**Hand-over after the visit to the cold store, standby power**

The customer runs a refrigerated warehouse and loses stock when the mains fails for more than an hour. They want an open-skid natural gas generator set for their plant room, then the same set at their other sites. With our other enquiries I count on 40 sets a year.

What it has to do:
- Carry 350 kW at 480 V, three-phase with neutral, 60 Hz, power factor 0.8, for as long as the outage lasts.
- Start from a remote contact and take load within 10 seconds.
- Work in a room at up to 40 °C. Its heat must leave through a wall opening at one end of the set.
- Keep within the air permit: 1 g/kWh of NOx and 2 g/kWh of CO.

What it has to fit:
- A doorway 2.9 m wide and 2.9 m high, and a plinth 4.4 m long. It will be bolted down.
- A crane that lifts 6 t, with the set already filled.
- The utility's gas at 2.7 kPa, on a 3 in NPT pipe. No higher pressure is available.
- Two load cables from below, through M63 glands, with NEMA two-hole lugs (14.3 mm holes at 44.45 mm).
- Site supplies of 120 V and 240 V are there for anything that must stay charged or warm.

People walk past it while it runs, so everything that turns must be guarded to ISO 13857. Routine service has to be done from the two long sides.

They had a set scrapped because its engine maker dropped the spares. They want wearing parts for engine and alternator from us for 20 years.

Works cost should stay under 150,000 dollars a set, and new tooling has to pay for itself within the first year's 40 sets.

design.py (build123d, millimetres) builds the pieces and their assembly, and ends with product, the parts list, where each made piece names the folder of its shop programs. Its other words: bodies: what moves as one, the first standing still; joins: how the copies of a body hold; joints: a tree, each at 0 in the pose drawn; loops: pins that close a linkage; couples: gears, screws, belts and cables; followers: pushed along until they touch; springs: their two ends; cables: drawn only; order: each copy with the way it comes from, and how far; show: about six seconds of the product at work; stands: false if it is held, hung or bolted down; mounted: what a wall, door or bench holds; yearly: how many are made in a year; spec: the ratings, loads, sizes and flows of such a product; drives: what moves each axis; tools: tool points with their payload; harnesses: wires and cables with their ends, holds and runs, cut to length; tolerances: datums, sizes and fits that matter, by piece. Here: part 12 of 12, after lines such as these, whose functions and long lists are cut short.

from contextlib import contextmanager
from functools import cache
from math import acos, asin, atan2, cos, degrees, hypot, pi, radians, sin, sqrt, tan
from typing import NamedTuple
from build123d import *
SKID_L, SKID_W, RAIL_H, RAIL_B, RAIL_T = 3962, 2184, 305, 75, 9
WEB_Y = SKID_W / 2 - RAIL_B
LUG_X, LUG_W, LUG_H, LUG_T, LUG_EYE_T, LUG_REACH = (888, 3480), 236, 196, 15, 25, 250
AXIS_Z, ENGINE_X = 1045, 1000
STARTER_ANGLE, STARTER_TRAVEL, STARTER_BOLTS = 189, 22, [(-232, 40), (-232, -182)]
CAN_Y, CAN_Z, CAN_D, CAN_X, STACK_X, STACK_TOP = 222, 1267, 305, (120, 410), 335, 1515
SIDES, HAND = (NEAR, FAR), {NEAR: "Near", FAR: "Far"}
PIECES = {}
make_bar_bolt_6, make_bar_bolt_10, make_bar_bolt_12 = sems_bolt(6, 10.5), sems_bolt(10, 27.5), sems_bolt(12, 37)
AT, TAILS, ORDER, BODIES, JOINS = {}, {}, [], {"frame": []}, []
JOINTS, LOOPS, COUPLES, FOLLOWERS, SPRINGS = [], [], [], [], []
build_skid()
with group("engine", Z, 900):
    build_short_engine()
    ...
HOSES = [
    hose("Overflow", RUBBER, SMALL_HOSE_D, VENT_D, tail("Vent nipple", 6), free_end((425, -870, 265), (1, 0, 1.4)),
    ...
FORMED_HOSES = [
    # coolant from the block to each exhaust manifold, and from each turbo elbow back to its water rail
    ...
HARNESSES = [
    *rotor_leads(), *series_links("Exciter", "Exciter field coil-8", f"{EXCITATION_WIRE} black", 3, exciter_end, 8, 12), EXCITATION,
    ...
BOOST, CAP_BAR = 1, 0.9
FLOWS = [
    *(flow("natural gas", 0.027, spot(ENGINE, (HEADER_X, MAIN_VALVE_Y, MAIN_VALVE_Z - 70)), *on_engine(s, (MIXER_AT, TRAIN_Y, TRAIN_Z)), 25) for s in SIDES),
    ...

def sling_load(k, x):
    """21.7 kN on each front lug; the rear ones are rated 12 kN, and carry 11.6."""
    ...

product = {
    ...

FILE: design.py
    "pieces": PIECES,
    "bodies": BODIES,
    "joins": JOINS,
    "joints": JOINTS,
    "loops": LOOPS,
    "couples": COUPLES,
    "followers": FOLLOWERS,
    "springs": SPRINGS,
    "drives": [
        {"joint": "crank", "by": ["Engine block-1", "Crankshaft-1"], "rated": 2120, "peak": 2424, "speed": 10800},  # 400 and 457 kW at 1800 rpm
        {"joint": "throttle", "by": ["Throttle body-1", "Throttle plate-1"], "rated": 1.4, "peak": 2.7, "speed": 900},
        {"joint": "starter throw", "by": ["Starter solenoid-1", "Starter clutch-1"], "rated": 150, "peak": 400, "speed": 400},
        {"joint": "starter pinion", "by": ["Starter-1", "Starter shaft-1"], "rated": 30, "peak": 100, "speed": 13200},  # 7 kW at 2200 rpm: 436 N m at 151 rpm on the crank
    ],
    # Supplies and their loads
    # 480 V, 601 A: stator, 2 x 95 mm2 a phase, bars, current transformers, breaker, load pads; star point to the neutral bar.
    # 180 V, 1.7 A: pilot generator to voltage regulator, and 3 A from it to the exciter field, 1.5 mm2; diodes to main field, 60 A, 10 mm2.
    # 480 V sensing, fused 2 A in the cabinet: voltage regulator and set controller. Three transformers 600/5, by shorting terminals, to the set controller.
    # 24 V, 600 A for seconds: two batteries in series to the starter, 70 mm2; 45 A back from the charging alternator, 16 mm2, fused 60 A (harness Charging).
    # 24 V, fused 30 A at the solenoid, 6 mm2 to the relay board (Starter). From the board:
    #   K1, 15 A: starter solenoid, 2.5 mm2 (Starter). K2, 7.5 A: twelve coils by the engine controller; K3, 7.5 A: three gas valves (Engine).
    #   K4, 5 A: the main breaker's shunt trip; 7.5 A: from the float charger (Generator).
    #   15 A to the fascia's two 7 A breakers (Fascia): set controller, horn and stop button; engine controller, throttle, trim valves and sensor heaters.
    #   One contact of the stop button feeds the coils of K1 to K3, the other tells the set controller, which trips the breaker: K4's coil is fed ahead of the button.
    # Inputs (Engine): speed pickup, cam sensor, senders, manifold sensor and four oxygen sensors to the engine controller; level switch and J1939 to the set controller.
    # From the site: 240 V, 21 A to the heater supply box and two jacket heaters, 3 x 1.5 mm2; 120 V, 2 A and the remote start to the cabinet's rail.
    # Earth: the skid's pad; the cabinet's bar, 50 mm2, and the engine, 35 mm2, to the skid; control box and charger to the rail.
    "harnesses": HARNESSES + HOSES,
    "cables": FORMED_HOSES,
    "order": ORDER,
    "stands": False, "mounted": ["Near rail-1", "Far rail-1"],  # by ten anchor bolts
    "tolerances": {"together": [["Engine block", "Flywheel housing"], ["Engine block", "Timing cover"]]},  # centred on the crank, then reamed for the dowels
    "show": [
        {"move": {"throttle": 45}, "seconds": 0.6},
        {"move": {"crank": 720}, "seconds": 2.5, "steady": True},
        {"move": {"crank": 1440, "starter throw": -STARTER_TRAVEL, "breaker handle": 44, "throttle": 70}, "seconds": 2.5, "steady": True},
    ],
    "spec": {
        "size": [SKID_L, 2 * (WEB_Y + RAIL_T + LUG_REACH), AXIS_Z + STACK_TOP],  # over the lifting lugs and the stacks
        "grams": 4560000,
        "volts": 480, "amps": 601, "hz": 60, "watts": 400000, "ka": 5, "bil_kv": 6, "watts_lost": 24000, "cooling": "IC01", "ip": "IP23",
        "swap": {"pull": [0, 0, 1], "grip": "Lug eye-1", "release": "anchor bolts", "live": False, "tools": True},
        "hot": dict.fromkeys(("Catalyst brick-1", "Catalyst brick-2"), 732),
        "loads": [{"joint": "crank", "newton_metres": 2424}, {"in": "Hot charge pipe-1", "bar": BOOST}, {"in": "Top tank-1", "bar": CAP_BAR},
                  *(sling_load(k, x) for k, x in enumerate((x for x in LUG_X for _ in SIDES), 1))],
        "flows": FLOWS,
        "mates": [["Flywheel housing-1", "SAE housing 1"], ["Alternator adapter-1", "SAE adaptor 1"], ["Flywheel-1", "SAE flywheel 14"], ["Drive disc-2", "SAE disc 14"],
                  ["Load pad-1", "NEMA pad 2"], ["Neutral bar-1", "NEMA pad 2"], ["Phase bar-1", "bar end 40"], ["Control fascia-1", "22 mm hole"],
                  ["Breaker cabinet-1", "gland hole M63"], ["Battery-1", "battery post +"], ["DIN rail-1", "DIN rail"], ["Control box-1", "gland hole M25"]],
    },
}
